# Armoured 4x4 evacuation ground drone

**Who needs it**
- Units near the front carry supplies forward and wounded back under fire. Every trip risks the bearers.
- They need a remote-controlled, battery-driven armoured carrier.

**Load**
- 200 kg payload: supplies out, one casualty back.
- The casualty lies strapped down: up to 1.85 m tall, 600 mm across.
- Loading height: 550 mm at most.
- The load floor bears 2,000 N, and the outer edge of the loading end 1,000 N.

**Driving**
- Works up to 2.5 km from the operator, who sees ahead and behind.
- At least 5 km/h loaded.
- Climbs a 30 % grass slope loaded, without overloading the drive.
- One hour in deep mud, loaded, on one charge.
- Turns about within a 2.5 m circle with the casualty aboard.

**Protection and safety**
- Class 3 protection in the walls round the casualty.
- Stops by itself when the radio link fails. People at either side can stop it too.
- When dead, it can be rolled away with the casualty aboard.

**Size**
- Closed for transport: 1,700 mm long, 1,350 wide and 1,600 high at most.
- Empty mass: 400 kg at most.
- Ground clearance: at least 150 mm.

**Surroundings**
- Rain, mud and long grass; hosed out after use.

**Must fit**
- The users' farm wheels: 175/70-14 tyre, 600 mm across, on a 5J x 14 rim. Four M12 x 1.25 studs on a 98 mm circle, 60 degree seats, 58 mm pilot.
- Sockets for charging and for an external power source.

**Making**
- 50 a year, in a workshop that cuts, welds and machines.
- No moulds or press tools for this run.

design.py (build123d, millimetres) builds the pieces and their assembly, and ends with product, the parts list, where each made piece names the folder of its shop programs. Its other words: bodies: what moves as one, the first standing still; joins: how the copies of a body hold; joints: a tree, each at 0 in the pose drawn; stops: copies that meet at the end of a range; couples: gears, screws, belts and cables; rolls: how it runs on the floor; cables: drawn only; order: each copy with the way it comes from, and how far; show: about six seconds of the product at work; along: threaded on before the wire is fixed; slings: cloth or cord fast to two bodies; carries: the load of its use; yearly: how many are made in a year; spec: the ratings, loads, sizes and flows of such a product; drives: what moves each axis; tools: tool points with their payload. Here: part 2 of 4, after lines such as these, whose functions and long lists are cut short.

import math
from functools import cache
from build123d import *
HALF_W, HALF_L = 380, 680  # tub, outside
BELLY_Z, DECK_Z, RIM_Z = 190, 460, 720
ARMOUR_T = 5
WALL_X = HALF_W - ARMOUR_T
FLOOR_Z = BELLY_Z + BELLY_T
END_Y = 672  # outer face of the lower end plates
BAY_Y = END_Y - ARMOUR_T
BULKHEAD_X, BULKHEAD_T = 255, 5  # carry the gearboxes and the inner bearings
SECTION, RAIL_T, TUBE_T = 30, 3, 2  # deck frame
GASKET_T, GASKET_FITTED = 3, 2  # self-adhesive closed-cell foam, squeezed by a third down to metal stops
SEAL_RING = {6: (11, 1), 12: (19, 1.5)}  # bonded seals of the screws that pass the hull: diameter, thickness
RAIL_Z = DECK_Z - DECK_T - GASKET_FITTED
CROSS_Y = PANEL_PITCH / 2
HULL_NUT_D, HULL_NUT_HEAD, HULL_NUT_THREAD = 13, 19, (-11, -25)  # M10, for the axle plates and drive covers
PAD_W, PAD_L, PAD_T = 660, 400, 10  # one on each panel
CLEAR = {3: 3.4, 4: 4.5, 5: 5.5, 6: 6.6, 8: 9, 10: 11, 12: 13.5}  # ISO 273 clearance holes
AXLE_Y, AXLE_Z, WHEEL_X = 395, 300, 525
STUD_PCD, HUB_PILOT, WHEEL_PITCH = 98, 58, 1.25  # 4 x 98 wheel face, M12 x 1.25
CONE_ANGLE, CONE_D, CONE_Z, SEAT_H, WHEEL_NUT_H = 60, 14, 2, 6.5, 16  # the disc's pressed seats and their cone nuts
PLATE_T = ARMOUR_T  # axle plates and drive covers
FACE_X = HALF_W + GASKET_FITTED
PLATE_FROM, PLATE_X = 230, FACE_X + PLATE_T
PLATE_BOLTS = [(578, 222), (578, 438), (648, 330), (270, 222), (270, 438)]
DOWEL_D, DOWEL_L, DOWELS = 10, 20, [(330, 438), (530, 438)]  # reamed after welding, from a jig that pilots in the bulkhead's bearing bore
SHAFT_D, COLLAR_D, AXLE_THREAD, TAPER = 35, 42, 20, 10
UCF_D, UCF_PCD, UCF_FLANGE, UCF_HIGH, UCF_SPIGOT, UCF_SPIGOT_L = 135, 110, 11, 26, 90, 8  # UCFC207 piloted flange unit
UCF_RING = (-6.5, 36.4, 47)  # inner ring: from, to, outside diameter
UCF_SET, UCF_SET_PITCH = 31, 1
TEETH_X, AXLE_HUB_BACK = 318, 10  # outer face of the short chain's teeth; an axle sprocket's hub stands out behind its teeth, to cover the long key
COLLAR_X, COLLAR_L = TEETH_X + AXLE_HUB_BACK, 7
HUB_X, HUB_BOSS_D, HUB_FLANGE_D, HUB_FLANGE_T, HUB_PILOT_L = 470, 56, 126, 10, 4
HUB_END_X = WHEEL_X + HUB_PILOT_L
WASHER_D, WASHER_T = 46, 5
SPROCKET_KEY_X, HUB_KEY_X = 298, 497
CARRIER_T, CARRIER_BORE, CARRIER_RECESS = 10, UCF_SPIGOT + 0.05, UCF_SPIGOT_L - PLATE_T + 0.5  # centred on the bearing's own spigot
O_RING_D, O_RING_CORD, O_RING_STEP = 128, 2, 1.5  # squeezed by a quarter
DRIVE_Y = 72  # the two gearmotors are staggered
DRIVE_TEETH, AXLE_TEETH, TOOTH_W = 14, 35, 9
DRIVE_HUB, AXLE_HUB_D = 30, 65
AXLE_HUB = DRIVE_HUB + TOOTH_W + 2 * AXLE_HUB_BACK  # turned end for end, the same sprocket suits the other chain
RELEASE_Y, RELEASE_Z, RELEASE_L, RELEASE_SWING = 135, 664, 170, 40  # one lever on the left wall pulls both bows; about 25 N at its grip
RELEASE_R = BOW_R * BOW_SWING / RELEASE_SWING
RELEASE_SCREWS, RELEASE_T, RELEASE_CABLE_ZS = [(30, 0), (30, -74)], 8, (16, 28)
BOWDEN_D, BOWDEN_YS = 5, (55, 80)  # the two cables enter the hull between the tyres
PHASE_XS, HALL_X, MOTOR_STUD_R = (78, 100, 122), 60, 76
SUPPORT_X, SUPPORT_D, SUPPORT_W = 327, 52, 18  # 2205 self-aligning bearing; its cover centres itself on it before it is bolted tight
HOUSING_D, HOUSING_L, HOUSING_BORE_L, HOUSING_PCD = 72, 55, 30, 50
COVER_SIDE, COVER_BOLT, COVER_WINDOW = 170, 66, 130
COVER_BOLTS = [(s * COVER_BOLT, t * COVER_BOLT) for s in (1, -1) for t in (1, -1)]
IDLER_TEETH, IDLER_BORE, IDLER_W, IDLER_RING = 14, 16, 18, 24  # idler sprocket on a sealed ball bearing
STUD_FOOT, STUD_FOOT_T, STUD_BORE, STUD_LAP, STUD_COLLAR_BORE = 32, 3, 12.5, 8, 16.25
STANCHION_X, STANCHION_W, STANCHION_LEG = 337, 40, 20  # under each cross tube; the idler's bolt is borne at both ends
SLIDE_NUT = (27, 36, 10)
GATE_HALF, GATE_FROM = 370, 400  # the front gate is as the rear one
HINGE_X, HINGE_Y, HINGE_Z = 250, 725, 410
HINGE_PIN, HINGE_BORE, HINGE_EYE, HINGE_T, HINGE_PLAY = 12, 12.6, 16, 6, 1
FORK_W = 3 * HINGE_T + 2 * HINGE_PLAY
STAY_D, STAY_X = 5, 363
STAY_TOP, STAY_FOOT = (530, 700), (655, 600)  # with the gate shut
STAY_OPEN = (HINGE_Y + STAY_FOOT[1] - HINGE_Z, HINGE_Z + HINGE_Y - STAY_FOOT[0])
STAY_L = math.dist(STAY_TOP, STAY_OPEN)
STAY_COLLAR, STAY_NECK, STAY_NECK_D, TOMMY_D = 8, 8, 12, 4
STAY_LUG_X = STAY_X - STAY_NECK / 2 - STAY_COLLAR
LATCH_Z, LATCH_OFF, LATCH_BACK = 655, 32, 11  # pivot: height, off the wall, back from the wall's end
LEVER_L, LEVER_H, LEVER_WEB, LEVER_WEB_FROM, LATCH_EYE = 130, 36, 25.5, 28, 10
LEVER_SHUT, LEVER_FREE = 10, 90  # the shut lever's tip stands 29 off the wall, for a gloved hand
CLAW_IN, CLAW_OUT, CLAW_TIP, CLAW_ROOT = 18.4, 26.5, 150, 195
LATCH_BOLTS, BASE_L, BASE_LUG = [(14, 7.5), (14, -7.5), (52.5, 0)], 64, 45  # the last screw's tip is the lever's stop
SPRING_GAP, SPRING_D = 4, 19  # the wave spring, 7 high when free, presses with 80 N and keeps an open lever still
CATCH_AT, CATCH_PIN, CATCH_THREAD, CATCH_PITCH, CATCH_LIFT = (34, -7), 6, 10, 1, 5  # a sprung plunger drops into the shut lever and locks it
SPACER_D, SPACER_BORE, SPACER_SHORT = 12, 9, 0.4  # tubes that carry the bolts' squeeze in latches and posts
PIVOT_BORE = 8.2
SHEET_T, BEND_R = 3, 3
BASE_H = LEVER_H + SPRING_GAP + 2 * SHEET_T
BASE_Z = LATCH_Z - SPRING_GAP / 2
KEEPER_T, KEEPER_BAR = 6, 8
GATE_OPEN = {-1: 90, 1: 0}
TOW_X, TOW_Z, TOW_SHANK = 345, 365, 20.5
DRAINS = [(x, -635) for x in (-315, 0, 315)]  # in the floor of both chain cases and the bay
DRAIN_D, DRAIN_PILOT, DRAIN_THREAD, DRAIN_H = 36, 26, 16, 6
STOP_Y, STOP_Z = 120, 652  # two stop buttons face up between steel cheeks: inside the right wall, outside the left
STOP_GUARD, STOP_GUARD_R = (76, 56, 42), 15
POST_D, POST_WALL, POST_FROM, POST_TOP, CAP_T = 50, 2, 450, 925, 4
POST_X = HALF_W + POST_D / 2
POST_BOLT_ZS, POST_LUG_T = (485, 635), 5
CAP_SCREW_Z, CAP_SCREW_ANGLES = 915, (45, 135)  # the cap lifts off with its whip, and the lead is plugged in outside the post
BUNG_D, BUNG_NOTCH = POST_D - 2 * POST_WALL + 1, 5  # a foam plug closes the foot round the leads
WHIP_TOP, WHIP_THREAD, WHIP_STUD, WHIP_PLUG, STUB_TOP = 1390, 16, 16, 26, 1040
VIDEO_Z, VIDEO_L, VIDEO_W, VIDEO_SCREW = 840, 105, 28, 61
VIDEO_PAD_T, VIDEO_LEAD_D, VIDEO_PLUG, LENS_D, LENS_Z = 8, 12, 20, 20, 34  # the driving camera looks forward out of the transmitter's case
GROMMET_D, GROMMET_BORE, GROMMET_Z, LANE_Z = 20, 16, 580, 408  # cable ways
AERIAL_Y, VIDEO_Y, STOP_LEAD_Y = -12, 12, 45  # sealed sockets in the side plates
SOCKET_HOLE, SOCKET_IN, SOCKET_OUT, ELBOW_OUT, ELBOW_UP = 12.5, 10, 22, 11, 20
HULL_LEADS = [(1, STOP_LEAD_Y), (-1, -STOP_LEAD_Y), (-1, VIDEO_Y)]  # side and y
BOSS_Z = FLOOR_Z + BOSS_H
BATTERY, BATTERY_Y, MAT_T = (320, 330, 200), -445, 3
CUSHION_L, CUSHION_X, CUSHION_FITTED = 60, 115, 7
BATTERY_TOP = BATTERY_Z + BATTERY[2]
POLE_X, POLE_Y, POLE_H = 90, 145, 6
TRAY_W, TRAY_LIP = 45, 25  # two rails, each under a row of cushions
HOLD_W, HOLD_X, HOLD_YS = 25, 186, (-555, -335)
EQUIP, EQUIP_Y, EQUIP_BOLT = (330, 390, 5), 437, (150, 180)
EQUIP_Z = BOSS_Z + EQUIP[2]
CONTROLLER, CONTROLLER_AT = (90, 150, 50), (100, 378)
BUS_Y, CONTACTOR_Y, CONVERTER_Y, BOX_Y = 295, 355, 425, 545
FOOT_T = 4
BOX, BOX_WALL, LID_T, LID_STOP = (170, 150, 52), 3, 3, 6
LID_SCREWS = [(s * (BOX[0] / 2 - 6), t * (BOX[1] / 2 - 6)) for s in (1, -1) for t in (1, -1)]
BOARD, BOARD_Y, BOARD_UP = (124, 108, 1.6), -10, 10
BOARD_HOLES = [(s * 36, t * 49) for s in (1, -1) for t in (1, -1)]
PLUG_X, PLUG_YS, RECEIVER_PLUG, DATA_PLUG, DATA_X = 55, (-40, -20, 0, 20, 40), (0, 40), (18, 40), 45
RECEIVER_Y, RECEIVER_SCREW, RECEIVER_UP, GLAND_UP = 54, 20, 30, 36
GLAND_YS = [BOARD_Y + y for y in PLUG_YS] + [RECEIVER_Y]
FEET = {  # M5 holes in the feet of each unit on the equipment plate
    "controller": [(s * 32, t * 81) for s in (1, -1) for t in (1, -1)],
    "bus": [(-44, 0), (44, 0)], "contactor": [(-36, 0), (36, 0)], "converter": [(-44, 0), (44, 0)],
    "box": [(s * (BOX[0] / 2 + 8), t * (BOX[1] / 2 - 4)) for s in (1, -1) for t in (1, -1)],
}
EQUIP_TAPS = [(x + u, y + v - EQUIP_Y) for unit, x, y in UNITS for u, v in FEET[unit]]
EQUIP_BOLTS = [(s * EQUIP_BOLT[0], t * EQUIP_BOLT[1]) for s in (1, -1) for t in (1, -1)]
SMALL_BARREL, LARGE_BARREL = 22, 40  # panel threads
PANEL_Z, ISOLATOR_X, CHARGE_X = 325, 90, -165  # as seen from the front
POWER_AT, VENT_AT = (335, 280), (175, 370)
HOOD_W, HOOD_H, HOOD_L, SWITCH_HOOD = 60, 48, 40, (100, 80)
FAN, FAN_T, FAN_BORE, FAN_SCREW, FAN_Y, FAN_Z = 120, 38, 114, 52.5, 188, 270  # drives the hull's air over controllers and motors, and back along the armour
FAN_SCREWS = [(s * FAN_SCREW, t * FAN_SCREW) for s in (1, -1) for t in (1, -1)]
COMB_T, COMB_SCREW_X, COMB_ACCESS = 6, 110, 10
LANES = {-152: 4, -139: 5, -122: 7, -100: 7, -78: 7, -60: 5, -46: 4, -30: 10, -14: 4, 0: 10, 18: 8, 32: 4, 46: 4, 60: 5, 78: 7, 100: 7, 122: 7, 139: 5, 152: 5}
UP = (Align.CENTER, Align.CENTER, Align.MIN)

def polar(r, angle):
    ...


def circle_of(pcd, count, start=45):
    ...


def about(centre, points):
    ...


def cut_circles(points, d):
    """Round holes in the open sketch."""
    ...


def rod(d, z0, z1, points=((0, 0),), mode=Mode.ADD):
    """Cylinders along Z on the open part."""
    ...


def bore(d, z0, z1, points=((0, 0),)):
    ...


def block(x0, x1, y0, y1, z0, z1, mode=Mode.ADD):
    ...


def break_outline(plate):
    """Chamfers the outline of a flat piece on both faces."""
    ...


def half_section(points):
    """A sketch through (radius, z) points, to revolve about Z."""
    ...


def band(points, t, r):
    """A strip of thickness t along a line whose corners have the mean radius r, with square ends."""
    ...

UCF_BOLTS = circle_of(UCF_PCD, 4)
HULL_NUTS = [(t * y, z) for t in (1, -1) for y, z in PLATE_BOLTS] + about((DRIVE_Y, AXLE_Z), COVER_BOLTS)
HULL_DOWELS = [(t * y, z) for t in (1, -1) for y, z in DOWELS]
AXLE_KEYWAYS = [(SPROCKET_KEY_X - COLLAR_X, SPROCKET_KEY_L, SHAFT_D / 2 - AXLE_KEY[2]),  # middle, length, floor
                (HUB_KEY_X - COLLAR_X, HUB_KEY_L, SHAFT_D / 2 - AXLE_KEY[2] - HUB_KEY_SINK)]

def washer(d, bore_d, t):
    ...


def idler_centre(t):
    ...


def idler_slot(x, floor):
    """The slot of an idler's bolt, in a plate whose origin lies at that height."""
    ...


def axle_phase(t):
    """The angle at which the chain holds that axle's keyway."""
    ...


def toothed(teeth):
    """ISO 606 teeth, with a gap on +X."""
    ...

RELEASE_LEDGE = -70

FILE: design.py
def make_release_base():
    """Origin on the pivot; z = 0 lies on the wall. The ledge seats both sheaths."""
    with BuildPart() as base:
        with BuildSketch():
            with Locations((6, -32)):
                RectangleRounded(70, 106, 10)
            cut_circles(RELEASE_SCREWS, 6)
        extrude(amount=RELEASE_T)
        rod(12, 0, 38)
        rod(24, 35, 38)
        block(-RELEASE_R - 8, 8 - RELEASE_R, RELEASE_LEDGE, RELEASE_LEDGE + 8, 0, 36)
        with BuildSketch(Plane.XZ.offset(-RELEASE_LEDGE)):
            with Locations(*[(-RELEASE_R, z) for z in RELEASE_CABLE_ZS]):
                Circle(BOWDEN_D / 2 + 0.5)
        extrude(amount=-8, mode=Mode.SUBTRACT)
    return base.part


def make_release_handle():
    """The grip lies along -X; the button in its end frees the lock that holds it down or up."""
    with BuildPart() as handle:
        rod(2 * RELEASE_R + 4, RELEASE_T + 0.1, 34.9)
        block(0, -65, -10, 10, 11, 34.9)
        with Locations(Location((-55, 0, 36), (0, -90, 0))):
            Cylinder(12, RELEASE_L - 55, align=UP)
            Cylinder(6, RELEASE_L - 47, align=UP)
        bore(12.1, 0, 38)
    return handle.part


def make_brake_disc():
    with BuildPart() as disc:
        rod(30, -2, -24)
        rod(74, -7.1, -14.9)
        bore(15, 0, -24)
        block(0, 9.8, -2.5, 2.5, 0, -24, Mode.SUBTRACT)
    return disc.part


def make_drive_cover():
    with BuildPart() as cover:
        with BuildSketch():
            RectangleRounded(COVER_SIDE, COVER_SIDE, 15)
            cut_circles(COVER_BOLTS, CLEAR[10])
            cut_circles(circle_of(HOUSING_PCD, 4), CLEAR[6])
        extrude(amount=PLATE_T)
    return cover.part


def make_cover_gasket():
    with BuildPart() as gasket:
        with BuildSketch():
            RectangleRounded(COVER_SIDE, COVER_SIDE, 15)
            cut_circles([(0, 0)], COVER_WINDOW)
            cut_circles(COVER_BOLTS, HULL_NUT_HEAD)
        extrude(amount=GASKET_T)
    return gasket.part


HOUSING_TAP, HOUSING_DRILL = 14, 18


def make_support_housing():
    """z = 0 lies on the cover; the bearing floats in the bore."""
    r, seat, floor = HOUSING_D / 2, SUPPORT_D / 2, HOUSING_L - HOUSING_BORE_L
    with BuildPart() as housing:
        revolve(half_section([(12.5, 0), (r - 1, 0), (r, 1), (r, HOUSING_L - 1), (r - 1, HOUSING_L), (seat + 0.8, HOUSING_L),
                              (seat, HOUSING_L - 0.8), (seat, floor), (12.5, floor)]))
        bore(6, 0, HOUSING_TAP, circle_of(HOUSING_PCD, 4))
        bore(5, 0, HOUSING_DRILL, circle_of(HOUSING_PCD, 4))
    return housing.part


def make_idler_sprocket():
    with BuildPart() as wheel:
        extrude(Plane.XY.offset(-TOOTH_W / 2) * toothed(IDLER_TEETH), amount=TOOTH_W, dir=(0, 0, 1))
        rod(40, -6, 6)
        bore(IDLER_RING + 0.1, -6, 6)
    return wheel.part


def chain_x(t):
    return TEETH_X - TOOTH_W / 2 - (0 if t > 0 else DRIVE_HUB)


CHAIN_SIDE_X = BULKHEAD_X + BULKHEAD_T
STUD_L, STUD_COLLAR_L = chain_x(1) - CHAIN_SIDE_X - IDLER_W / 2, STANCHION_X - chain_x(1) - IDLER_W / 2
STUD_END, STUD_SEAT_D = STUD_L + IDLER_W + STUD_LAP, IDLER_BORE - 0.04


def footed(length):
    """(radius, z) of a spacer, from the idler's inner ring to the foot that bridges the slot."""
    return [(IDLER_RING / 2 - 0.5, length), (IDLER_RING / 2 - 0.5, STUD_FOOT_T + 3), (STUD_FOOT / 2, STUD_FOOT_T), (STUD_FOOT / 2, 0)]


STUD_PROFILE = [(STUD_SEAT_D / 2 - 0.5, STUD_END), (STUD_SEAT_D / 2, STUD_END - 0.5), (STUD_SEAT_D / 2, STUD_L), *footed(STUD_L)]


def make_tensioner_stud():
    """Carries idler and collar; turned end for end, the same set suits the other chain."""
    with BuildPart() as stud:
        revolve(half_section([(STUD_BORE / 2, 0), (STUD_BORE / 2, STUD_END), *STUD_PROFILE]))
    return stud.part


def make_tensioner_collar():
    with BuildPart() as collar:
        revolve(half_section([(STUD_COLLAR_BORE / 2, 0), (STUD_COLLAR_BORE / 2, STUD_COLLAR_L), *footed(STUD_COLLAR_L)]))
    return collar.part


STANCHION_L = RAIL_Z - SECTION - FLOOR_Z


def make_tensioner_stanchion():
    """A channel along Y, standing on y = 0; its legs keep the nut from turning."""
    with BuildPart() as channel:
        extrude(Plane.XZ * band(BENT["stanchion"][0], SHEET_T, MEAN_R), amount=STANCHION_L, dir=(0, 1, 0))
        extrude(idler_slot(0, FLOOR_Z), amount=SHEET_T, mode=Mode.SUBTRACT)
    return channel.part


def make_tensioner_nut():
    with BuildPart() as part:
        with BuildSketch():
            RectangleRounded(*SLIDE_NUT[:2], 3)
            Circle(6, mode=Mode.SUBTRACT)
        extrude(amount=SLIDE_NUT[2])
    return part.part


# ================================================================ gates, stays and latches
def make_gate_plate():
    with BuildPart() as gate:
        with BuildSketch():
            with Locations((0, (GATE_FROM + RIM_Z) / 2)):
                RectangleRounded(2 * GATE_HALF, RIM_Z - GATE_FROM, 8)
        extrude(amount=ARMOUR_T)
        break_outline(gate)
    return gate.part


def hinge_piece(points):
    """Origin on the pin, +X away from the hull, +Y up."""
    with BuildPart() as lug:
        with BuildSketch():
            Polygon(*points, align=None)
            Circle(HINGE_EYE)
            Circle(HINGE_BORE / 2, mode=Mode.SUBTRACT)
        extrude(amount=HINGE_T)
    return lug.part


def make_hinge_lug():
    root = END_Y - HINGE_Y
    return hinge_piece([(root, -65), polar(HINGE_EYE, -52), polar(HINGE_EYE, 125), (root + 14, -18), (root, -18)])


def make_gate_rib():
    face, top = HALF_L - HINGE_Y, RIM_Z - 20 - HINGE_Z
    with BuildPart() as rib:
        add(hinge_piece([(face, -4), polar(HINGE_EYE, -104), polar(HINGE_EYE, 20), (face + 26, 100), (face + 10, top), (face, top)]))
        break_outline(rib)
    return rib.part


CLIP_GROOVE, CLIP_T = 9, 1.1
HINGE_GRIP = FORK_W + 0.4


def make_hinge_pin():
    r, groove, end = HINGE_PIN / 2, CLIP_GROOVE / 2, HINGE_GRIP + 5
    with BuildPart() as pin:
        revolve(half_section([(0, -4), (9, -4), (9, 0), (r, 0), (r, HINGE_GRIP), (groove, HINGE_GRIP), (groove, HINGE_GRIP + CLIP_T + 0.1),
                              (r, HINGE_GRIP + CLIP_T + 0.1), (r, end - 1), (r - 1, end), (0, end)]))
    return pin.part


def make_keeper():
    """Origin on the bar that the claws hook behind; the stem stops the gate against the wall's end."""
    with BuildPart() as keeper:
        with BuildSketch():
            RectangleRounded(KEEPER_BAR, LEVER_H + 4, 2)
            with Locations((-40, 0)):
                RectangleRounded(80, LEVER_H - 10, 2)
        extrude(amount=KEEPER_T)
    return keeper.part


def make_stay_lug():
    """Origin on the pin; the gate lies on +X."""
    foot = HALF_L - ARMOUR_T - STAY_FOOT[0]
    with BuildPart() as lug:
        with BuildSketch():
            Polygon((foot, -28), (foot, 28), polar(14, 125), polar(14, -125), align=None)
            Circle(14)
            Circle(CLEAR[8] / 2, mode=Mode.SUBTRACT)
        extrude(amount=ARMOUR_T)
    return lug.part


STAY_THREAD_L = 16


def make_stay_pin():
    """A spool for the rope's eye; z = 0 lies on the plate, the M8 end points to -Z. A bar in the cross hole holds it against its nut."""
    neck, top = STAY_NECK_D / 2, STAY_COLLAR + STAY_NECK
    with BuildPart() as pin:
        revolve(half_section([(0, -STAY_THREAD_L), (3.2, -STAY_THREAD_L), (4, 0.8 - STAY_THREAD_L), (4, 0), (10, 0), (10, STAY_COLLAR), (neck, STAY_COLLAR),
                              (neck, top), (10, top), (10, top + 4), (0, top + 4)]))
        with Locations(Location((0, 0, STAY_COLLAR / 2), (90, 0, 0))):
            Cylinder(TOMMY_D / 2, 20, mode=Mode.SUBTRACT)
    return pin.part


def stay(first, last, middle):
    """Wire rope with a thimble eye and two clips at each end; first and last: (eye's centre, heading of the rope from it)."""
    eye_r = (STAY_NECK_D + STAY_D) / 2 + 0.05
    start, end = (Vector(*c) + Vector(*polar(eye_r, a)) for c, a in (first, last))
    with BuildPart() as rope:
        with BuildLine() as line:
            if middle:
                Line(start, middle[0])
                ThreePointArc(*middle)
                Line(middle[2], end)
            else:
                Line(start, end)
        with BuildSketch(Plane(start, z_dir=Vector(*polar(1, first[1])))):
            Circle(STAY_D / 2 - 0.1)
        sweep(path=line.wire())
        for centre, heading in (first, last):
            with Locations(Location(centre, heading)):
                Torus(eye_r, STAY_D / 2)
                with Locations((36, 0), (64, 0)):
                    Box(11, 16, 12)
    return rope.part


def make_rear_stay():
    slope = math.degrees(math.atan2(STAY_OPEN[1] - STAY_TOP[1], STAY_OPEN[0] - STAY_TOP[0]))
    return stay(((0, 0), slope), (polar(STAY_L, slope), slope + 180), None)


def make_front_stay():
    """The same rope, hanging in a bight behind the shut gate."""
    span, drop = STAY_FOOT[0] - STAY_TOP[0], STAY_TOP[1] - STAY_FOOT[1]
    low = -(STAY_L - math.pi * span / 2 + drop) / 2
    return stay(((0, 0), -90), ((span, -drop), -90), [(0, low), (span / 2, low - span / 2), (span, low)])


def channel_back(y, height, x0, x1):
    """The web and both bends of a channel along X that opens toward +Y; y is its outer face."""
    reach, outer = SHEET_T + BEND_R, height / 2
    with BuildPart() as back:
        with BuildSketch(Plane.YZ.offset(x0)):
            with Locations((y + 2 * reach, 0)):
                RectangleRounded(4 * reach, height, reach)
                RectangleRounded(4 * reach - 2 * SHEET_T, height - 2 * SHEET_T, BEND_R, mode=Mode.SUBTRACT)
            with Locations((y + reach, -outer)):
                Rectangle(4 * reach, height, align=Align.MIN, mode=Mode.SUBTRACT)
        extrude(amount=x1 - x0)
    return back.part


def lever_flange():
    """Origin on the pivot, the grip along +X, the wall on -Y."""
    bend = SHEET_T + BEND_R - LEVER_WEB
    heel = (-math.sqrt(CLAW_OUT ** 2 - (bend + 2) ** 2), bend + 2)
    with BuildSketch() as flange:
        with BuildLine():
            Polyline(heel, (LEVER_WEB_FROM, bend + 2), (LEVER_WEB_FROM, bend), (LEVER_L, bend), (LEVER_L, bend + 12), polar(LATCH_EYE, 85))
            RadiusArc(polar(LATCH_EYE, 85), polar(LATCH_EYE, CLAW_ROOT), -LATCH_EYE)
            Line(polar(LATCH_EYE, CLAW_ROOT), polar(CLAW_IN, CLAW_ROOT))
            RadiusArc(polar(CLAW_IN, CLAW_ROOT), polar(CLAW_IN, CLAW_TIP + 6), CLAW_IN)
            Polyline(polar(CLAW_IN, CLAW_TIP + 6), polar(CLAW_IN + 3, CLAW_TIP - 6), polar(CLAW_OUT, CLAW_TIP - 4))  # lead-in, which draws the gate home
            RadiusArc(polar(CLAW_OUT, CLAW_TIP - 4), heel, -CLAW_OUT)
        make_face()
        cut_circles([(0, 0)], SPACER_D + 0.3)
        cut_circles([CATCH_AT], CATCH_PIN + 0.6)
    return flange.sketch


def make_latch_lever():
    with BuildPart() as lever:
        add(channel_back(-LEVER_WEB, LEVER_H, LEVER_WEB_FROM, LEVER_L))
        for z in (-LEVER_H / 2, LEVER_H / 2 - SHEET_T):
            extrude(Plane.XY.offset(z) * lever_flange(), amount=SHEET_T, dir=(0, 0, 1))
    return lever.part


CATCH_SEAT = tuple(Vector(*CATCH_AT).rotate(Axis.Z, LEVER_SHUT))[:2]


def base_lug():
    bend = SHEET_T + BEND_R - LATCH_OFF
    with BuildSketch() as lug:
        with Locations(((BASE_LUG - LATCH_EYE) / 2, (bend + LATCH_EYE) / 2)):
            Rectangle(BASE_LUG + LATCH_EYE, LATCH_EYE - bend)
        fillet(lug.vertices().group_by(Axis.Y)[-1], LATCH_EYE)
        Circle(4.15, mode=Mode.SUBTRACT)
    return lug.sketch


BASE_TONGUE = 26


def make_latch_base():
    with BuildPart() as base:
        add(channel_back(-LATCH_OFF, BASE_H, -LATCH_EYE, BASE_LUG))
        for z in (-BASE_H / 2, BASE_H / 2 - SHEET_T):
            extrude(Plane.XY.offset(z) * base_lug(), amount=SHEET_T, dir=(0, 0, 1))
        with BuildSketch(Plane.XZ.offset(LATCH_OFF)):
            with Locations((BASE_L / 2, 0)):
                RectangleRounded(BASE_L, BASE_TONGUE, 5)
        extrude(amount=-SHEET_T)
        with BuildSketch(Plane.XZ.offset(LATCH_OFF)):
            with Locations(*LATCH_BOLTS):
                Circle(CLEAR[5] / 2)
        extrude(amount=-SHEET_T, mode=Mode.SUBTRACT)
        bore(CATCH_THREAD, -BASE_H / 2, BASE_H / 2, [CATCH_SEAT])
    return base.part


LATCH_SPACER_L, POST_SPACER_L = BASE_H - 2 * SHEET_T, POST_D - SPACER_SHORT


def make_latch_spacer():
    """The lever turns on it; the bolt draws the base's two lugs tight on its ends."""
    return washer(SPACER_D, PIVOT_BORE, LATCH_SPACER_L)


def make_latch_spring():
    return washer(SPRING_D, SPACER_D + 0.5, SPRING_GAP)


CATCH_H = 12


def make_catch_body():
    """z = 0 lies on the base's upper lug."""
    with BuildPart() as body:
        add(hexagon(12, CATCH_H))
        rod(CATCH_THREAD, 0, 0.2 - SHEET_T)
        bore(CATCH_PIN + 0.1, -SHEET_T, CATCH_H)
        bore(8.2, 1, 3 + CATCH_LIFT)
    return body.part


def make_catch_pin():
    with BuildPart() as pin:
        revolve(Plane.XY.offset(CATCH_H) * shank(CATCH_PIN, CATCH_H + 2 * SHEET_T + 1))
        rod(8, 1, 3)
        revolve(half_section([(0, CATCH_H), (5, CATCH_H), (5, CATCH_H + 4), (9, CATCH_H + 7), (9, CATCH_H + 9), (6, CATCH_H + 11), (0, CATCH_H + 11)]))
    return pin.part


# ================================================================ posts and antennas
POST_L, SPACER_HOLE = POST_TOP - CAP_T - POST_FROM, SPACER_D + 0.2


def cap_screws(z, r):
    """On a post's radius r, Z outward."""
    return [Rot(0, 0, angle) * Location((r, 0, z), (0, 90, 0)) for angle in CAP_SCREW_ANGLES]


def post(holes):
    """holes: (height, diameter) in the +Y wall, besides the two cross bolts and the cap's screws. The foot is open, so that the leads' plugs pass."""
    with BuildPart() as tube:
        rod(POST_D, 0, POST_L)
        bore(POST_D - 2 * POST_WALL, 0, POST_L)
        with BuildSketch(Plane.XZ):
            with Locations(*[(0, z - POST_FROM) for z in POST_BOLT_ZS]):
                Circle(SPACER_HOLE / 2)
        extrude(amount=POST_D, both=True, mode=Mode.SUBTRACT)
        for z, d in holes:
            with Locations(Location((0, 0, z - POST_FROM), (-90, 0, 0))):
                Cylinder(d / 2, POST_D, align=UP, mode=Mode.SUBTRACT)
        with Locations(*cap_screws(CAP_SCREW_Z - POST_FROM, 0)):
            Cylinder(CLEAR[5] / 2, POST_D, align=UP, mode=Mode.SUBTRACT)
    return tube.part


def make_right_post():
    return post([])


def make_left_post():
    return post([(VIDEO_Z, VIDEO_LEAD_D)])


def make_post_plug():
    """The leads slip sideways into its notches; on the right post the spare one is the drain."""
    with BuildPart() as plug:
        with BuildSketch():
            Circle(BUNG_D / 2)
            for y in (AERIAL_Y, VIDEO_Y):
                with Locations((HALF_W + ELBOW_OUT - POST_X - 10, y)):
                    SlotCenterToCenter(20, BUNG_NOTCH, mode=Mode.SUBTRACT)
        extrude(amount=PAD_T)
    return plug.part


def make_post_spacer():
    return washer(SPACER_D, SPACER_BORE, POST_SPACER_L)


VIDEO_SCREWS = [(0, VIDEO_SCREW), (0, -VIDEO_SCREW)]


def make_transmitter_pad():
    with BuildPart() as pad:
        with BuildSketch():
            RectangleRounded(20, 2 * VIDEO_SCREW + 16, 4)
            cut_circles([(0, 0)], VIDEO_LEAD_D)
            cut_circles(VIDEO_SCREWS, 4)
        extrude(amount=VIDEO_PAD_T)
    return pad.part


CAP_SPIGOT, CAP_R, CAP_TAP, CAP_DRILL = WHIP_STUD - CAP_T, POST_D / 2 - POST_WALL - 0.15, 10, 12
CAP_HOLE_Z = CAP_SCREW_Z - POST_TOP + CAP_T


def make_post_cap():
    r = POST_D / 2
    with BuildPart() as cap:
        revolve(half_section([(WHIP_THREAD / 2, -CAP_SPIGOT), (CAP_R - 1, -CAP_SPIGOT), (CAP_R, 1 - CAP_SPIGOT), (CAP_R, 0), (r, 0), (r, CAP_T), (WHIP_THREAD / 2, CAP_T)]))
        for d, depth in ((5, CAP_TAP), (4.2, CAP_DRILL)):
            with Locations(*cap_screws(CAP_HOLE_Z, CAP_R - depth)):
                Cylinder(d / 2, depth, align=UP, mode=Mode.SUBTRACT)
    return cap.part


def make_post_lug():
    """Origin on the cross bolt; the wall lies on -X."""
    with BuildPart() as lug:
        with BuildSketch():
            Circle(14)
            with Locations((-POST_D / 4, 0)):
                Rectangle(POST_D / 2, 28)
            Circle(CLEAR[8] / 2, mode=Mode.SUBTRACT)
        extrude(amount=POST_LUG_T)
    return lug.part


def make_whip():
    top = WHIP_TOP - POST_TOP
    with BuildPart() as whip:
        revolve(half_section([(0, -WHIP_PLUG), (5, -WHIP_PLUG), (5, -WHIP_STUD), (WHIP_THREAD / 2, -WHIP_STUD), (WHIP_THREAD / 2, 0), (11, 0), (11, 8), (10, 10), (9, 50),
                              (7, 95), (5, 112), (4, 260), (3, top - 3), (1.5, top), (0, top)]))
    return whip.part


def make_video_transmitter():
    """Origin on the post's pad; the stub antenna stands on the case, the lens looks along +Y, and the lead's plug reaches into the post."""
    with BuildPart() as unit:
        with BuildSketch(Plane.XY.offset(-VIDEO_L / 2)):
            with Locations((0, VIDEO_W / 2)):
                RectangleRounded(VIDEO_W, VIDEO_W, 7)
        extrude(amount=VIDEO_L)
        with BuildSketch(Plane.XZ):
            SlotCenterToCenter(2 * VIDEO_SCREW, 12, rotation=90)
            cut_circles(VIDEO_SCREWS, CLEAR[4])
        extrude(amount=-3)
        stub, top = [(8, VIDEO_W / 2 + 4)], STUB_TOP - VIDEO_Z
        rod(8, VIDEO_L / 2, VIDEO_L / 2 + 4, stub)
        rod(6, VIDEO_L / 2, top, stub)
        rod(13, top - 10, top, stub)
        with Locations(Rot(90, 0, 0)):
            Cylinder(VIDEO_LEAD_D / 2 - 0.5, VIDEO_PLUG, align=UP)
        with Locations(Location((0, VIDEO_W - 7, LENS_Z), (-90, 0, 0))):
            Cylinder(LENS_D / 2, 12, align=UP)
        with Locations(Location((0, VIDEO_W + 3, LENS_Z), (-90, 0, 0))):
            Cylinder(LENS_D / 2 - 3, 2, align=UP, mode=Mode.SUBTRACT)
    return unit.part


def make_grommet():
    with BuildPart() as grommet:
        r, b = GROMMET_D / 2, GROMMET_BORE / 2
        revolve(half_section([(b, -2), (r, -2), (r + 0.5, -0.5), (r + 0.5, 0), (r, 0), (r, ARMOUR_T), (r + 2, ARMOUR_T), (r + 2, ARMOUR_T + 2), (b, ARMOUR_T + 2)]))
    return grommet.part


# ================================================================ electrics
def channel_line(across, tips, web, width):
    return [(-across / 2, tips), (-across / 2, web), (across / 2, web), (across / 2, tips)], width


MEAN_R = BEND_R + SHEET_T / 2
TRAY_HALF, HOLD_HALF = BATTERY[1] / 2 + BEND_R + SHEET_T / 2, BATTERY[0] / 2 + 1 + SHEET_T / 2
HOLD_TOP = BATTERY_TOP + CUSHION_FITTED - BOSS_Z + SHEET_T / 2
BENT = {  # the middle of the sheet, seen along the bends, and the width
    "tray": ([(-TRAY_HALF, TRAY_LIP), (-TRAY_HALF, SHEET_T / 2), (TRAY_HALF, SHEET_T / 2), (TRAY_HALF, TRAY_LIP)], TRAY_W),
    "hold": ([(-HOLD_X - 16, SHEET_T / 2), (-HOLD_HALF, SHEET_T / 2), (-HOLD_HALF, HOLD_TOP), (HOLD_HALF, HOLD_TOP), (HOLD_HALF, SHEET_T / 2), (HOLD_X + 16, SHEET_T / 2)], HOLD_W),
    "hood": channel_line(HOOD_W, -HOOD_H / 2, HOOD_H / 2, HOOD_L),
    "switch hood": channel_line(SWITCH_HOOD[0], -SWITCH_HOOD[1] / 2, SWITCH_HOOD[1] / 2, HOOD_L),
    "stop guard": channel_line(STOP_GUARD[0], STOP_GUARD[2], -SHEET_T / 2, STOP_GUARD[1]),
    "stanchion": channel_line(STANCHION_W - SHEET_T, STANCHION_LEG, SHEET_T / 2, STANCHION_L),
}


def bent(name, holes=()):
    line, width = BENT[name]
    with BuildPart() as part:
        extrude(Plane.XZ * band(line, SHEET_T, MEAN_R), amount=width / 2, both=True)
        if holes:
            bore(CLEAR[8], 0, SHEET_T, holes)
    return part.part


def make_battery_tray():
    return bent("tray")


def make_battery_clamp():
    return bent("hold", [(HOLD_X, 0), (-HOLD_X, 0)])


def make_camera_hood():
    return bent("hood")


def make_isolator_hood():
    return bent("switch hood")


def make_stop_guard():
    """The button stands on z = 0; the cheeks rise 10 above its mushroom."""
    across, deep, high = STOP_GUARD
    with BuildPart() as guard:
        add(bent("stop guard"))
        with BuildSketch(Plane.YZ):
            RectangleRounded(deep, 2 * high, STOP_GUARD_R)
        extrude(amount=across, both=True, mode=Mode.INTERSECT)
        bore(SMALL_BARREL + 0.5, 0, -SHEET_T)
    return guard.part


def make_fan_frame():
    """Origin on the fan's axis; it stands on the belly."""
    half, foot = FAN / 2 + 3, FLOOR_Z - FAN_Z
    with BuildPart() as frame:
        with BuildSketch() as outline:
            with Locations((0, (half + foot) / 2)):
                Rectangle(2 * half, half - foot)
            fillet(outline.vertices().group_by(Axis.Y)[-1], 8)
            cut_circles([(0, 0)], FAN_BORE)
            cut_circles(FAN_SCREWS, 4)
        extrude(amount=SHEET_T)
    return frame.part


def make_fan():
    with BuildPart() as fan:
        with BuildSketch():
            RectangleRounded(FAN, FAN, 7)
            cut_circles([(0, 0)], FAN_BORE)
            cut_circles(FAN_SCREWS, CLEAR[4])
        extrude(amount=FAN_T)
        rod(50, 0, FAN_T - 2)
        with PolarLocations(FAN_BORE / 2 - 16, 4):
            Box(36, 5, 3, align=UP)
        with PolarLocations(38, 5):
            with Locations(Location((0, 0, FAN_T / 2 + 1), (50, 0, 0))):
                Box(34, 28, 1.5)
    return fan.part


def make_battery_mat():
    with BuildPart() as mat:
        with BuildSketch():
            RectangleRounded(TRAY_W, BATTERY[1], 8)
        extrude(amount=MAT_T)
    return mat.part


def make_battery_cushion():
    with BuildPart() as cushion:
        with BuildSketch():
            RectangleRounded(CUSHION_L, HOLD_W, 4)
        extrude(amount=PAD_T)
    return cushion.part


PORTS = [(18, POLE_Y - 70), (90, -POLE_Y)]  # charger and external supply
DATA_PORT = (32, 175)  # the management board's isolated serial port, in the front face


def make_battery():
    with BuildPart() as pack:
        Box(*BATTERY, align=UP)
        fillet(pack.edges().filter_by(Axis.Y).group_by(Axis.Z)[-1], 8)
        rod(22, BATTERY[2], BATTERY[2] + POLE_H, [(POLE_X, POLE_Y), (-POLE_X, POLE_Y)])
        bore(8, BATTERY[2] + POLE_H, BATTERY[2] - 10, [(POLE_X, POLE_Y), (-POLE_X, POLE_Y)])
        rod(22, BATTERY[2], BATTERY[2] + 8, PORTS)
        with Locations(Location((DATA_PORT[0], BATTERY[1] / 2, DATA_PORT[1]), (-90, 0, 0))):
            Cylinder(7, 8, align=UP)
        for s in (1, -1):  # hand grips
            block(s * BATTERY[0] / 2, s * (BATTERY[0] / 2 - 22), -55, 55, BATTERY[2] - 50, BATTERY[2] - 20, Mode.SUBTRACT)
    return pack.part


def make_main_fuse():
    """Terminal fuse: its strap bolts on the plus pole."""
    with BuildPart() as fuse:
        block(-11, 72, -10, 10, 0, 3)
        block(48, 72, -11, 11, -4, 14)
        bore(CLEAR[8], 0, 3)
    return fuse.part


FUSE_OUT, FUSE_H = 30, 16


def make_drive_fuse():
    """Two terminal fuses on one bar, which bolts on the contactor's switched stud."""
    with BuildPart() as fuse:
        block(-9, 9, -FUSE_OUT, FUSE_OUT, 0, 3)
        for s in (1, -1):
            block(-9, 9, s * (FUSE_OUT - 10), s * (FUSE_OUT + 10), 0, FUSE_H)
        bore(CLEAR[8], 0, 3)
    return fuse.part


def make_tap_fuse():
    """Its lug bolts on the contactor's live stud, so that no thin wire lies ahead of it."""
    with BuildPart() as fuse:
        block(-8, 8, -8, FUSE_OUT, 0, 3)
        block(-8, 8, FUSE_OUT - 10, FUSE_OUT + 10, 0, 12)
        bore(CLEAR[8], 0, 3)
    return fuse.part


def make_equipment_plate():
    with BuildPart() as plate:
        with BuildSketch():
            RectangleRounded(*EQUIP[:2], 10)
            cut_circles(EQUIP_BOLTS, CLEAR[8])
            cut_circles(EQUIP_TAPS, 5)
        extrude(amount=EQUIP[2])
    return plate.part


def foot(unit, w, l):
    with BuildSketch() as plate:
        RectangleRounded(w, l, 5)
        cut_circles(FEET[unit], CLEAR[5])
    return plate.sketch


PHASE_STUD_Y, SUPPLY_STUD, SOCKET = -55, (11, -5), (36, 55)
CONTROLLER_STUD_Z = CONTROLLER[2] + 12


def make_motor_controller():
    w, l, h = CONTROLLER
    with BuildPart() as unit:
        extrude(foot("controller", w, l + 24), amount=FOOT_T)
        with BuildSketch():
            RectangleRounded(w, l, 6)
            with Locations(*[(s * w / 2, 12 * k) for s in (1, -1) for k in range(-5, 6)]):
                Rectangle(10, 6, mode=Mode.SUBTRACT)
        extrude(amount=h)
        rod(12, h, CONTROLLER_STUD_Z, [(x - CONTROLLER_AT[0], PHASE_STUD_Y) for x in PHASE_XS] + [(s * SUPPLY_STUD[0], SUPPLY_STUD[1]) for s in (1, -1)])
        for s in (1, 0, -1):  # Hall sensors, key input, throttle
            block(s * SOCKET[0] - 4, s * SOCKET[0] + 4, SOCKET[1] - 9, SOCKET[1] + 9, h, CONTROLLER_STUD_Z)
    return unit.part


BUS_STUD, BUS_H, CONTACTOR_STUD, CONTACTOR_H, CONVERTER_H = 24, 40, 13, 72, 30
CONTACTOR_STUDS = [(CONTACTOR_STUD, 0), (-CONTACTOR_STUD, 0)]  # switched, live


def make_bus_bar():
    with BuildPart() as bar:
        extrude(foot("bus", 100, 26), amount=FOOT_T)
        block(-36, 36, -12, 12, 0, 22)
        rod(13, 22, BUS_H, [(-BUS_STUD, 0), (0, 0), (BUS_STUD, 0)])
    return bar.part


def make_contactor():
    with BuildPart() as unit:
        extrude(foot("contactor", 84, 30), amount=FOOT_T)
        rod(56, 0, CONTACTOR_H - 14)
        rod(16, 0, CONTACTOR_H, CONTACTOR_STUDS)
        block(-6, 6, 14, 24, 0, CONTACTOR_H - 6)
        bore(8, CONTACTOR_H, CONTACTOR_H - 12, CONTACTOR_STUDS)
    return unit.part


def make_converter():
    with BuildPart() as unit:
        extrude(foot("converter", 100, 60), amount=FOOT_T)
        block(-36, 36, -30, 30, 0, CONVERTER_H)
        for k in range(-3, 4):
            block(9 * k - 2, 9 * k + 2, -14, 14, CONVERTER_H - 8, CONVERTER_H, Mode.SUBTRACT)
    return unit.part


PILOT = 2.3  # for 2.9 thread-forming screws
BOX_POSTS = [(about((0, BOARD_Y), BOARD_HOLES), BOARD_UP), ([(RECEIVER_SCREW, RECEIVER_Y), (-RECEIVER_SCREW, RECEIVER_Y)], RECEIVER_UP), (LID_SCREWS, BOX[2])]

def make_control_box():
    w, l, h = BOX
    with BuildPart() as box:
        with BuildSketch():
            RectangleRounded(w, l, 6)
        extrude(amount=h - GASKET_FITTED)
        with BuildSketch():
            with Locations(*[(0, y) for x, y in FEET["box"] if x > 0]):
                SlotCenterToCenter(2 * FEET["box"][0][0], 14)
            cut_circles(FEET["box"], CLEAR[5])
        extrude(amount=FOOT_T)
        with BuildSketch(Plane.XY.offset(BOX_WALL)):
            RectangleRounded(w - 2 * BOX_WALL, l - 2 * BOX_WALL, 3)
        extrude(amount=h, mode=Mode.SUBTRACT)
        for points, top in BOX_POSTS:
            rod(7 if top == BOARD_UP else 10, 0, min(top, h - GASKET_FITTED), points)
            rod(LID_STOP, 0, top, points)
            bore(PILOT, top - 8.5, top, points)
        with BuildSketch(Plane.YZ.offset(-w / 2), Plane.YZ.offset(w / 2 - BOX_WALL)):  # M12 sockets
            with Locations(*[(y, GLAND_UP) for y in GLAND_YS]):
                Circle(SOCKET_HOLE / 2)
        extrude(amount=BOX_WALL, mode=Mode.SUBTRACT)
        with BuildSketch(Plane.XZ.offset(l / 2 - BOX_WALL)):
            with Locations((DATA_X, GLAND_UP)):
                Circle(SOCKET_HOLE / 2)
        extrude(amount=BOX_WALL, mode=Mode.SUBTRACT)
    return box.part


def make_lid_gasket():
    w, l, _ = BOX
    with BuildPart() as gasket:
        with BuildSketch():
            RectangleRounded(w, l, 6)
            RectangleRounded(w - 12, l - 26, 3, mode=Mode.SUBTRACT)
            RectangleRounded(w - 26, l - 12, 3, mode=Mode.SUBTRACT)
            cut_circles(LID_SCREWS, LID_STOP)
        extrude(amount=GASKET_T)
    return gasket.part


def make_control_lid():
    with BuildPart() as lid:
        with BuildSketch():
            RectangleRounded(*BOX[:2], 6)
            cut_circles(LID_SCREWS, CLEAR[3])
        extrude(amount=LID_T)
    return lid.part


def make_control_board():
    with BuildPart() as board:
        with BuildSketch():
            Rectangle(*BOARD[:2])
            cut_circles(BOARD_HOLES, 3.2)
        extrude(amount=BOARD[2])
    return board.part


def make_receiver():
    with BuildPart() as unit:
        with BuildSketch():
            RectangleRounded(2 * RECEIVER_SCREW + 10, 20, 4)
            cut_circles([(RECEIVER_SCREW, 0), (-RECEIVER_SCREW, 0)], CLEAR[3])
        extrude(amount=2)
        block(-14, 14, -10, 10, 0, 12)
    return unit.part


def make_cable_comb():
    """Hangs from a cross tube; y = 0 is the row of cables, which snap in from below."""
    top = RAIL_Z - 3 - LANE_Z
    with BuildPart() as comb:
        with BuildSketch():
            with Locations((0, (top - 14) / 2)):
                RectangleRounded(330, top + 14, 5)
            for x, d in LANES.items():
                cut_circles([(x, 0)], d + 1.5)
                with Locations((x, -10)):
                    Rectangle(0.8 * d, 20, mode=Mode.SUBTRACT)
            cut_circles([(s * COMB_SCREW_X, RAIL_Z - SECTION / 2 - LANE_Z) for s in (1, -1)], CLEAR[5])
        extrude(amount=COMB_T)
    return comb.part


BARREL_L = 34


def make_camera():
    with BuildPart() as camera:
        revolve(half_section([(0, -BARREL_L), (SMALL_BARREL / 2, -BARREL_L), (SMALL_BARREL / 2, 0), (16, 0), (16, 12), (14, 15), (9, 15), (8, 12), (0, 13)]))
    return camera.part


def make_vent():
    with BuildPart() as vent:
        add(hexagon(17, 7))
        rod(12, 0, -10)
        bore(6, 4, -10)
    return vent.part


def make_stop_button():
    with BuildPart() as button:
        revolve(half_section([(0, -BARREL_L), (SMALL_BARREL / 2, -BARREL_L), (SMALL_BARREL / 2, 0), (15, 0), (15, 10), (9, 10), (9, 18), (20, 18), (20, 25), (14, 30), (0, 32)]))
    return button.part


def make_isolator():
    with BuildPart() as switch:
        rod(LARGE_BARREL, 0, -BARREL_L)
        rod(13, 0, -BARREL_L - 14, [(11, 0), (-11, 0)])
        rod(62, 0, 10)
        rod(44, 0, 16)
        block(-6, 6, -26, 26, 16, 32)
    return switch.part


def make_socket():
    with BuildPart() as socket:
        revolve(half_section([(0, -BARREL_L), (LARGE_BARREL / 2, -BARREL_L), (LARGE_BARREL / 2, 0), (24, 0), (24, 4), (18, 4), (18, 8), (20, 8), (20, 22), (18, 24), (0, 24)]))
    return socket.part


def make_box_socket():
    """Keyed panel socket with its straight plug in it; z = 0 lies on the wall."""
    with BuildPart() as socket:
        add(hexagon(15, 3.5))
        revolve(half_section([(0, -SOCKET_IN), (6, -SOCKET_IN), (6, 5), (7, 5), (7, 14), (5, SOCKET_OUT), (0, SOCKET_OUT)]))
    return socket.part


def make_hull_socket():
    """The same with an angled plug, whose lead leaves along +Y."""
    with BuildPart() as socket:
        add(hexagon(15, 3.5))
        revolve(half_section([(0, -SOCKET_IN), (6, -SOCKET_IN), (6, 5), (7, 5), (7, ELBOW_OUT + 7), (0, ELBOW_OUT + 7)]))
        with Locations(Location((0, 0, ELBOW_OUT), (-90, 0, 0))):
            Cylinder(5, ELBOW_UP, align=UP)
    return socket.part


# ================================================================ standard parts, to their standards' sizes
HEX = {5: (8, 3.5, 4.7, 6.2), 6: (10, 4, 5.2, 7), 8: (13, 5.3, 6.8, 9.2), 10: (16, 6.4, 8.4, 11.4), 12: (18, 7.5, 10.8, 14.4), 20: (30, 12.5, 18, 24)}  # flats, head, nut, lock nut


def hexagon(flats, height):
    r, edge = flats / 2, 0.06 * flats
    with BuildPart() as head:
        with BuildSketch():
            RegularPolygon(r, 6, major_radius=False)
        extrude(amount=height)
        revolve(half_section([(0, 0), (r - 0.01, 0), (1.16 * r, edge), (1.16 * r, height - edge), (r - 0.01, height), (0, height)]), mode=Mode.INTERSECT)
    return head.part


def shank(d, length):
    tip = min(0.6, 0.12 * d)
    return half_section([(0, 0), (d / 2, 0), (d / 2, tip - length), (d / 2 - tip, -length), (0, -length)])


def hex_bolt(d, length):
    with BuildPart() as bolt:
        add(hexagon(*HEX[d][:2]))
        revolve(shank(d, length))
    return bolt.part


def nut(d, flats=None, height=None, lock=False):
    flats, height = flats or HEX[d][0], height or HEX[d][2]
    with BuildPart() as part:
        add(hexagon(flats, height))
        if lock:
            revolve(half_section([(0, height), (0.47 * flats, height), (0.4 * flats, HEX[d][3]), (0, HEX[d][3])]))
        bore(d, 0, 2 * height)
    return part.part


def make_dome_nut():
    """Closed, so that no water follows the tow eye's thread into the hull."""
    with BuildPart() as part:
        add(hexagon(HEX[12][0], 9.6))
        rod(17.1, 9.6, 15.45)
        with Locations((0, 0, 15.45)):
            Sphere(8.55)
        bore(12, 0, 14.4)
    return part.part


def socket_screw(d, length, head, flats):
    """head: its (radius, height) outline."""
    with BuildPart() as screw:
        revolve(half_section([(0, 0), *head, (0, head[-1][1])]))
        revolve(shank(d, length))
        with BuildSketch(Plane.XY.offset(head[-1][1])):
            RegularPolygon(flats / 2, 6, major_radius=False)
        extrude(amount=-0.55 * head[-1][1], mode=Mode.SUBTRACT)
    return screw.part


def cap_screw(d, length):
    r, flats = {4: (3.5, 3), 5: (4.25, 4), 6: (5, 5), 8: (6.5, 6)}[d]
    return socket_screw(d, length, [(r, 0), (r, 0.9 * d), (0.9 * r, d)], flats)


def button_screw(d, length):
    r, h, flats = {5: (4.75, 2.75, 3), 6: (5.25, 3.3, 4)}[d]
    return socket_screw(d, length, [(r, 0), (r, 0.15 * h), (0.9 * r, 0.4 * h), (0.7 * r, 0.75 * h), (0.46 * r, h)], flats)


def make_deck_screw():
    return socket_screw(6, 20, [(6.8, 0), (6.8, 1.2), (5, 1.2), (3.7, 2.6), (2.4, 3.3)], 4)


def make_dowel():
    with BuildPart() as pin:
        rod(DOWEL_D, 0, DOWEL_L)
        chamfer(pin.edges().filter_by(GeomType.CIRCLE), 1)
    return pin.part


def make_drain_plug():
    """Its taper is left out."""
    with BuildPart() as plug:
        revolve(shank(DRAIN_THREAD, 8))
        with BuildSketch():
            RegularPolygon(4, 6, major_radius=False)
        extrude(amount=-4, mode=Mode.SUBTRACT)
    return plug.part


def make_tapping_screw():
    with BuildPart() as screw:
        revolve(half_section([(0, -9.5), (0.3, -9.5), (1.45, -7.2), (1.45, 0), (2.75, 0), (2.75, 1.4), (1.8, 2.4), (0, 2.4)]))
        block(-1.3, 1.3, -0.3, 0.3, 1.2, 2.4, Mode.SUBTRACT)
        block(-0.3, 0.3, -1.3, 1.3, 1.2, 2.4, Mode.SUBTRACT)
    return screw.part


def rivet_nut(d, body, head, start, stop):
    """z = 0 lies on the plate."""
    with BuildPart() as part:
        rod(head, 0, GASKET_FITTED)
        rod(body, 0, stop - 2)
        bore(d + 1, GASKET_FITTED, start)
        bore(d, start, stop)
    return part.part


def seal_ring(d):
    """Bonded seal, its rubber lip on the shank."""
    return washer(SEAL_RING[d][0], d, SEAL_RING[d][1])


def make_set_screw():
    with BuildPart() as screw:
        revolve(shank(8, 8))
        with BuildSketch():
            RegularPolygon(2, 6, major_radius=False)
        extrude(amount=-3, mode=Mode.SUBTRACT)
    return screw.part


def make_hinge_clip():
    with BuildPart() as clip:
        add(washer(18.5, CLIP_GROOVE, CLIP_T))
        block(0, 10, -3.8, 3.8, 0, CLIP_T, Mode.SUBTRACT)
    return clip.part


def make_gland():
    with BuildPart() as gland:
        add(hexagon(15, 3.5))
        revolve(half_section([(0, -8), (6, -8), (6, 5.5), (8.35, 5.5), (8.35, 16), (6, 22), (0, 22)]))
        bore(6, -8, 22)
    return gland.part


# ================================================================ places
SIDES, ENDS = (1, -1), (-1, 1)  # right, left; rear, front
CORNERS = [(s, e) for s in SIDES for e in ENDS]
FLIP, MIRROR = Rot(180, 0, 0), Rot(0, 180, 0)


def side(s, along=0, height=0, out=0):
    """On the right or the left side, as seen from outside: X along the hull, Y up, Z outboard."""
    return Location(Plane((0, 0, 0), x_dir=(0, s, 0), z_dir=(s, 0, 0))) * Pos(along, height, out)


def end(e, across=0, height=0, out=0):
    """On the rear or the front, as seen from outside: X across, Y up, Z away from the hull."""
    return Location(Plane((0, 0, 0), x_dir=(-e, 0, 0), z_dir=(0, e, 0))) * Pos(across, height, out)


def axle(s, e, out):
    return side(s, s * e * AXLE_Y, AXLE_Z, out)


def wheel(s, e, out):
    return axle(s, e, out) * Rot(0, 0, axle_phase(s * e))


def drive(s, out):
    return side(s, DRIVE_Y, AXLE_Z, out)


def output(s, out):
    return drive(s, out) * Rot(0, 0, 90)


def outward(place, t, thickness):
    """A flat piece as drawn (t = 1), or turned over so that its +X points the other way."""
    return place if t > 0 else place * Pos(0, 0, thickness) * MIRROR


def swung(e):
    """The turn of a gate about its hinge."""
    return end(e, 0, HINGE_Z, HINGE_Y) * Rot(GATE_OPEN[e], 0, 0) * end(e, 0, HINGE_Z, HINGE_Y).inverse()


def section(e, x, y, z):
    """In a plane along the hull: X toward that end, Y up, Z along e times x."""
    return Location(Plane((x, e * y, z), x_dir=(0, e, 0), z_dir=(e, 0, 0)))


def latch(s, e):
    return Location(Plane((s * (HALF_W + LATCH_OFF), e * (HALF_L - LATCH_BACK), BASE_Z), x_dir=(0, -e, 0), z_dir=(0, 0, s * e)))


def upright(s, e, height, at=(0, 0)):
    return Pos((latch(s, e) * Pos(*at)).position) * Pos(0, 0, height)


def spots(place, points):
    return [place * Pos(x, y) for x, y in points]


def tensioner(s, e, out):
    return side(s, *idler_centre(s * e), out)


def from_stud(s, e):
    """At the foot of an idler's stud, which stands on the bulkhead for the short chain and on the stanchion for the long one."""
    return tensioner(s, e, CHAIN_SIDE_X) if s == e else tensioner(s, e, STANCHION_X) * FLIP


def on_plate(s, e, out, points):
    return [side(s, s * e * y, z, out) for y, z in points]


def on_seal(d, places):
    return [p * Pos(0, 0, SEAL_RING[d][1]) for p in places]


def stay_pins(s, e):
    return [side(s, s * e * STAY_TOP[0], STAY_TOP[1], WALL_X) * FLIP, swung(e) * side(s, s * e * STAY_FOOT[0], STAY_FOOT[1], STAY_LUG_X)]


IN_BOX = Pos(0, BOX_Y, EQUIP_Z)
BOSSES = [(s * HOLD_X, y) for y in HOLD_YS for s in SIDES] + about((0, EQUIP_Y), EQUIP_BOLTS)
STOP_X = {1: WALL_X - STOP_GUARD[1] / 2, -1: -HALF_W - STOP_GUARD[1] / 2}
STOP_SEATS = [Pos(STOP_X[s], s * STOP_Y, STOP_Z) * Rot(0, 0, 90) for s in SIDES]
CAMERA = end(-1, 0, PANEL_Z, END_Y)
LARGE_UNITS = [end(-1, *POWER_AT, END_Y), end(1, CHARGE_X, PANEL_Z, END_Y), end(1, ISOLATOR_X, PANEL_Z, END_Y)]
BEHIND = Pos(0, 0, -ARMOUR_T) * FLIP
BEARINGS = [axle(s, e, x) * MIRROR for s, e in CORNERS for x in (BULKHEAD_X, FACE_X)]
VIDEO = Pos(-POST_X, POST_D / 2 + VIDEO_PAD_T, VIDEO_Z)
RELEASE = side(-1, -RELEASE_Y, RELEASE_Z, HALF_W)
FAN_SEAT = end(1, 0, FAN_Z, FAN_Y)
HOUSING_SEATS = [p for s in SIDES for p in spots(drive(s, PLATE_X), circle_of(HOUSING_PCD, 4))]
BEARING_SEATS = [p for s, e in CORNERS for p in spots(axle(s, e, PLATE_X + CARRIER_T), UCF_BOLTS)]
TOW_SEATS = [end(e, -s * e * TOW_X, TOW_Z, END_Y) * BEHIND for s, e in CORNERS]
LATCH_SEATS = [latch(s, e) * Pos(x, -LATCH_OFF, z) * Rot(-90, 0, 0) for s, e in CORNERS for x, z in LATCH_BOLTS]
CATCH_SEATS = [upright(s, e, BASE_H / 2, CATCH_SEAT) for s, e in CORNERS]
ON_CONTACTOR = spots(Pos(0, CONTACTOR_Y, EQUIP_Z + CONTACTOR_H), CONTACTOR_STUDS)
BOX_SOCKETS, BOX_AERIALS = ([IN_BOX * side(s, s * y, GLAND_UP, BOX[0] / 2) * Rot(0, 0, 90) for s in SIDES for y in ys] for ys in (GLAND_YS[:-1], GLAND_YS[-1:]))
BOX_SOCKETS.append(IN_BOX * end(-1, DATA_X, GLAND_UP, BOX[1] / 2))
HULL_SOCKETS, HULL_AERIALS, HULL_GLANDS = ([side(s, s * y, LANE_Z, HALF_W) for s, y in leads] for leads in (HULL_LEADS, [(s, AERIAL_Y) for s in SIDES], [(-1, y) for y in BOWDEN_YS]))
COMBS = [Location(Plane((0, y + SECTION / 2 + COMB_T, LANE_Z), x_dir=(1, 0, 0), z_dir=(0, -1, 0))) for y in (-CROSS_Y, CROSS_Y)]

PLACES = {
    "Belly plate": [Pos(0, 0, BELLY_Z)],
    "Bulkhead": [side(s, out=BULKHEAD_X) for s in SIDES],
    "Right side plate": [side(1, out=WALL_X)],
    "Left side plate": [side(-1, out=WALL_X)],
    "Rear plate": [end(-1, out=BAY_Y)],
    "Front plate": [end(1, out=BAY_Y)],
    "Side rail": [side(s, 0, RAIL_Z, WALL_X) * Rot(-90, 0, 0) * Rot(0, 180, 0) for s in SIDES],
    "End rail": [end(e, 0, RAIL_Z, BAY_Y) * Rot(-90, 0, 0) * Rot(0, 180, 0) for e in ENDS],
    "Cross tube": [Pos(0, e * CROSS_Y, RAIL_Z - SECTION / 2) * Rot(-90, 0, 0) for e in ENDS],
    "Floor boss": spots(Pos(0, 0, FLOOR_Z), BOSSES),
    "Battery tray": [Pos(s * CUSHION_X, BATTERY_Y, FLOOR_Z) * Rot(0, 0, 90) for s in SIDES],
    "Hinge lug": [section(e, s * HINGE_X, HINGE_Y, HINGE_Z) * Pos(0, 0, z) for s, e in CORNERS for z in (-FORK_W / 2, FORK_W / 2 - HINGE_T)],
    "Post lug": [Location(Plane((s * POST_X, t * (POST_D + POST_LUG_T) / 2, z), x_dir=(s, 0, 0), z_dir=(0, 1, 0))) * Pos(0, 0, -POST_LUG_T / 2) for s in SIDES for z in POST_BOLT_ZS for t in ENDS],
    "Camera hood": [CAMERA * Pos(0, 0, HOOD_L / 2) * Rot(-90, 0, 0)],
    "Isolator hood": [LARGE_UNITS[2] * Pos(0, 0, HOOD_L / 2) * Rot(-90, 0, 0)],
    "Stop guard": STOP_SEATS,
    "Fan frame": [FAN_SEAT * Pos(0, 0, -SHEET_T)],
    "Drain boss": spots(Pos(0, 0, BELLY_Z), DRAINS),
    "Tensioner stanchion": [side(s, s * e * CROSS_Y, FLOOR_Z, STANCHION_X) for s, e in CORNERS],
    "Hull nut": [p for s in SIDES for p in spots(side(s, out=HALF_W), HULL_NUTS)],
    "Dowel": [p for s in SIDES for p in spots(side(s, out=PLATE_X + 2 - DOWEL_L), HULL_DOWELS)],
    "Bearing housing": BEARINGS,
    "Bearing ring": BEARINGS,
    "Bearing set screw": [p * Pos(0, SHAFT_D / 2 + 8, UCF_SET) * Rot(-90, 0, 0) for p in BEARINGS],
    "Bearing bolt seal": BEARING_SEATS,
    "Bearing bolt": [p for s, e in CORNERS for p in spots(axle(s, e, CHAIN_SIDE_X), UCF_BOLTS)],
    "Carrier bolt": on_seal(12, BEARING_SEATS),
    "Bearing nut": [p for b in BEARINGS for p in spots(b * Pos(0, 0, UCF_FLANGE), UCF_BOLTS)],
    "Plate gasket": [outward(axle(s, e, HALF_W), s * e, GASKET_T) for s, e in CORNERS],
    "Axle plate": [outward(axle(s, e, FACE_X), s * e, PLATE_T) for s, e in CORNERS],
    "Plate bolt": [p for s, e in CORNERS for p in on_plate(s, e, PLATE_X, PLATE_BOLTS)],
    "Seal carrier": [axle(s, e, PLATE_X) for s, e in CORNERS],
    "Axle seal": [axle(s, e, PLATE_X + CARRIER_RECESS) for s, e in CORNERS],
    "Carrier ring": [axle(s, e, PLATE_X + O_RING_STEP / 2) for s, e in CORNERS],
    "Stub axle": [wheel(s, e, COLLAR_X) for s, e in CORNERS],
    "Sprocket key": [wheel(s, e, SPROCKET_KEY_X) * Pos(AXLE_KEYWAYS[0][2], 0) for s, e in CORNERS],
    "Hub key": [wheel(s, e, HUB_KEY_X) * Pos(AXLE_KEYWAYS[1][2], 0) for s, e in CORNERS],
    "Axle sprocket": [wheel(s, e, COLLAR_X) * FLIP if s == e else wheel(s, e, COLLAR_X - AXLE_HUB) for s, e in CORNERS],
    "Axle spacer": [axle(s, e, BULKHEAD_X - UCF_RING[0]) for s, e in CORNERS],
    "Axle washer": [p for s, e in CORNERS for p in (axle(s, e, BULKHEAD_X - UCF_RING[1]) * FLIP, axle(s, e, HUB_END_X))],
    "Axle nut": [p for s, e in CORNERS for p in (axle(s, e, BULKHEAD_X - UCF_RING[1] - WASHER_T) * FLIP, axle(s, e, HUB_END_X + WASHER_T))],
    "Hub": [wheel(s, e, WHEEL_X) for s, e in CORNERS],
    "Wheel stud": [p for s, e in CORNERS for p in spots(wheel(s, e, WHEEL_X - HUB_FLANGE_T), circle_of(STUD_PCD, 4))],
    "Wheel nut": [p for s, e in CORNERS for p in spots(wheel(s, e, WHEEL_X + CONE_Z), circle_of(STUD_PCD, 4))],
    "Rim": [wheel(s, e, WHEEL_X) for s, e in CORNERS],
    "Tyre": [side(-1, -e * AXLE_Y, AXLE_Z, -s * WHEEL_X) for s, e in CORNERS],
    "Gearbox case": [drive(s, BULKHEAD_X) for s in SIDES],
    "Gearbox output": [output(s, BULKHEAD_X) for s in SIDES],
    "Gearbox input": [drive(s, BULKHEAD_X) for s in SIDES],
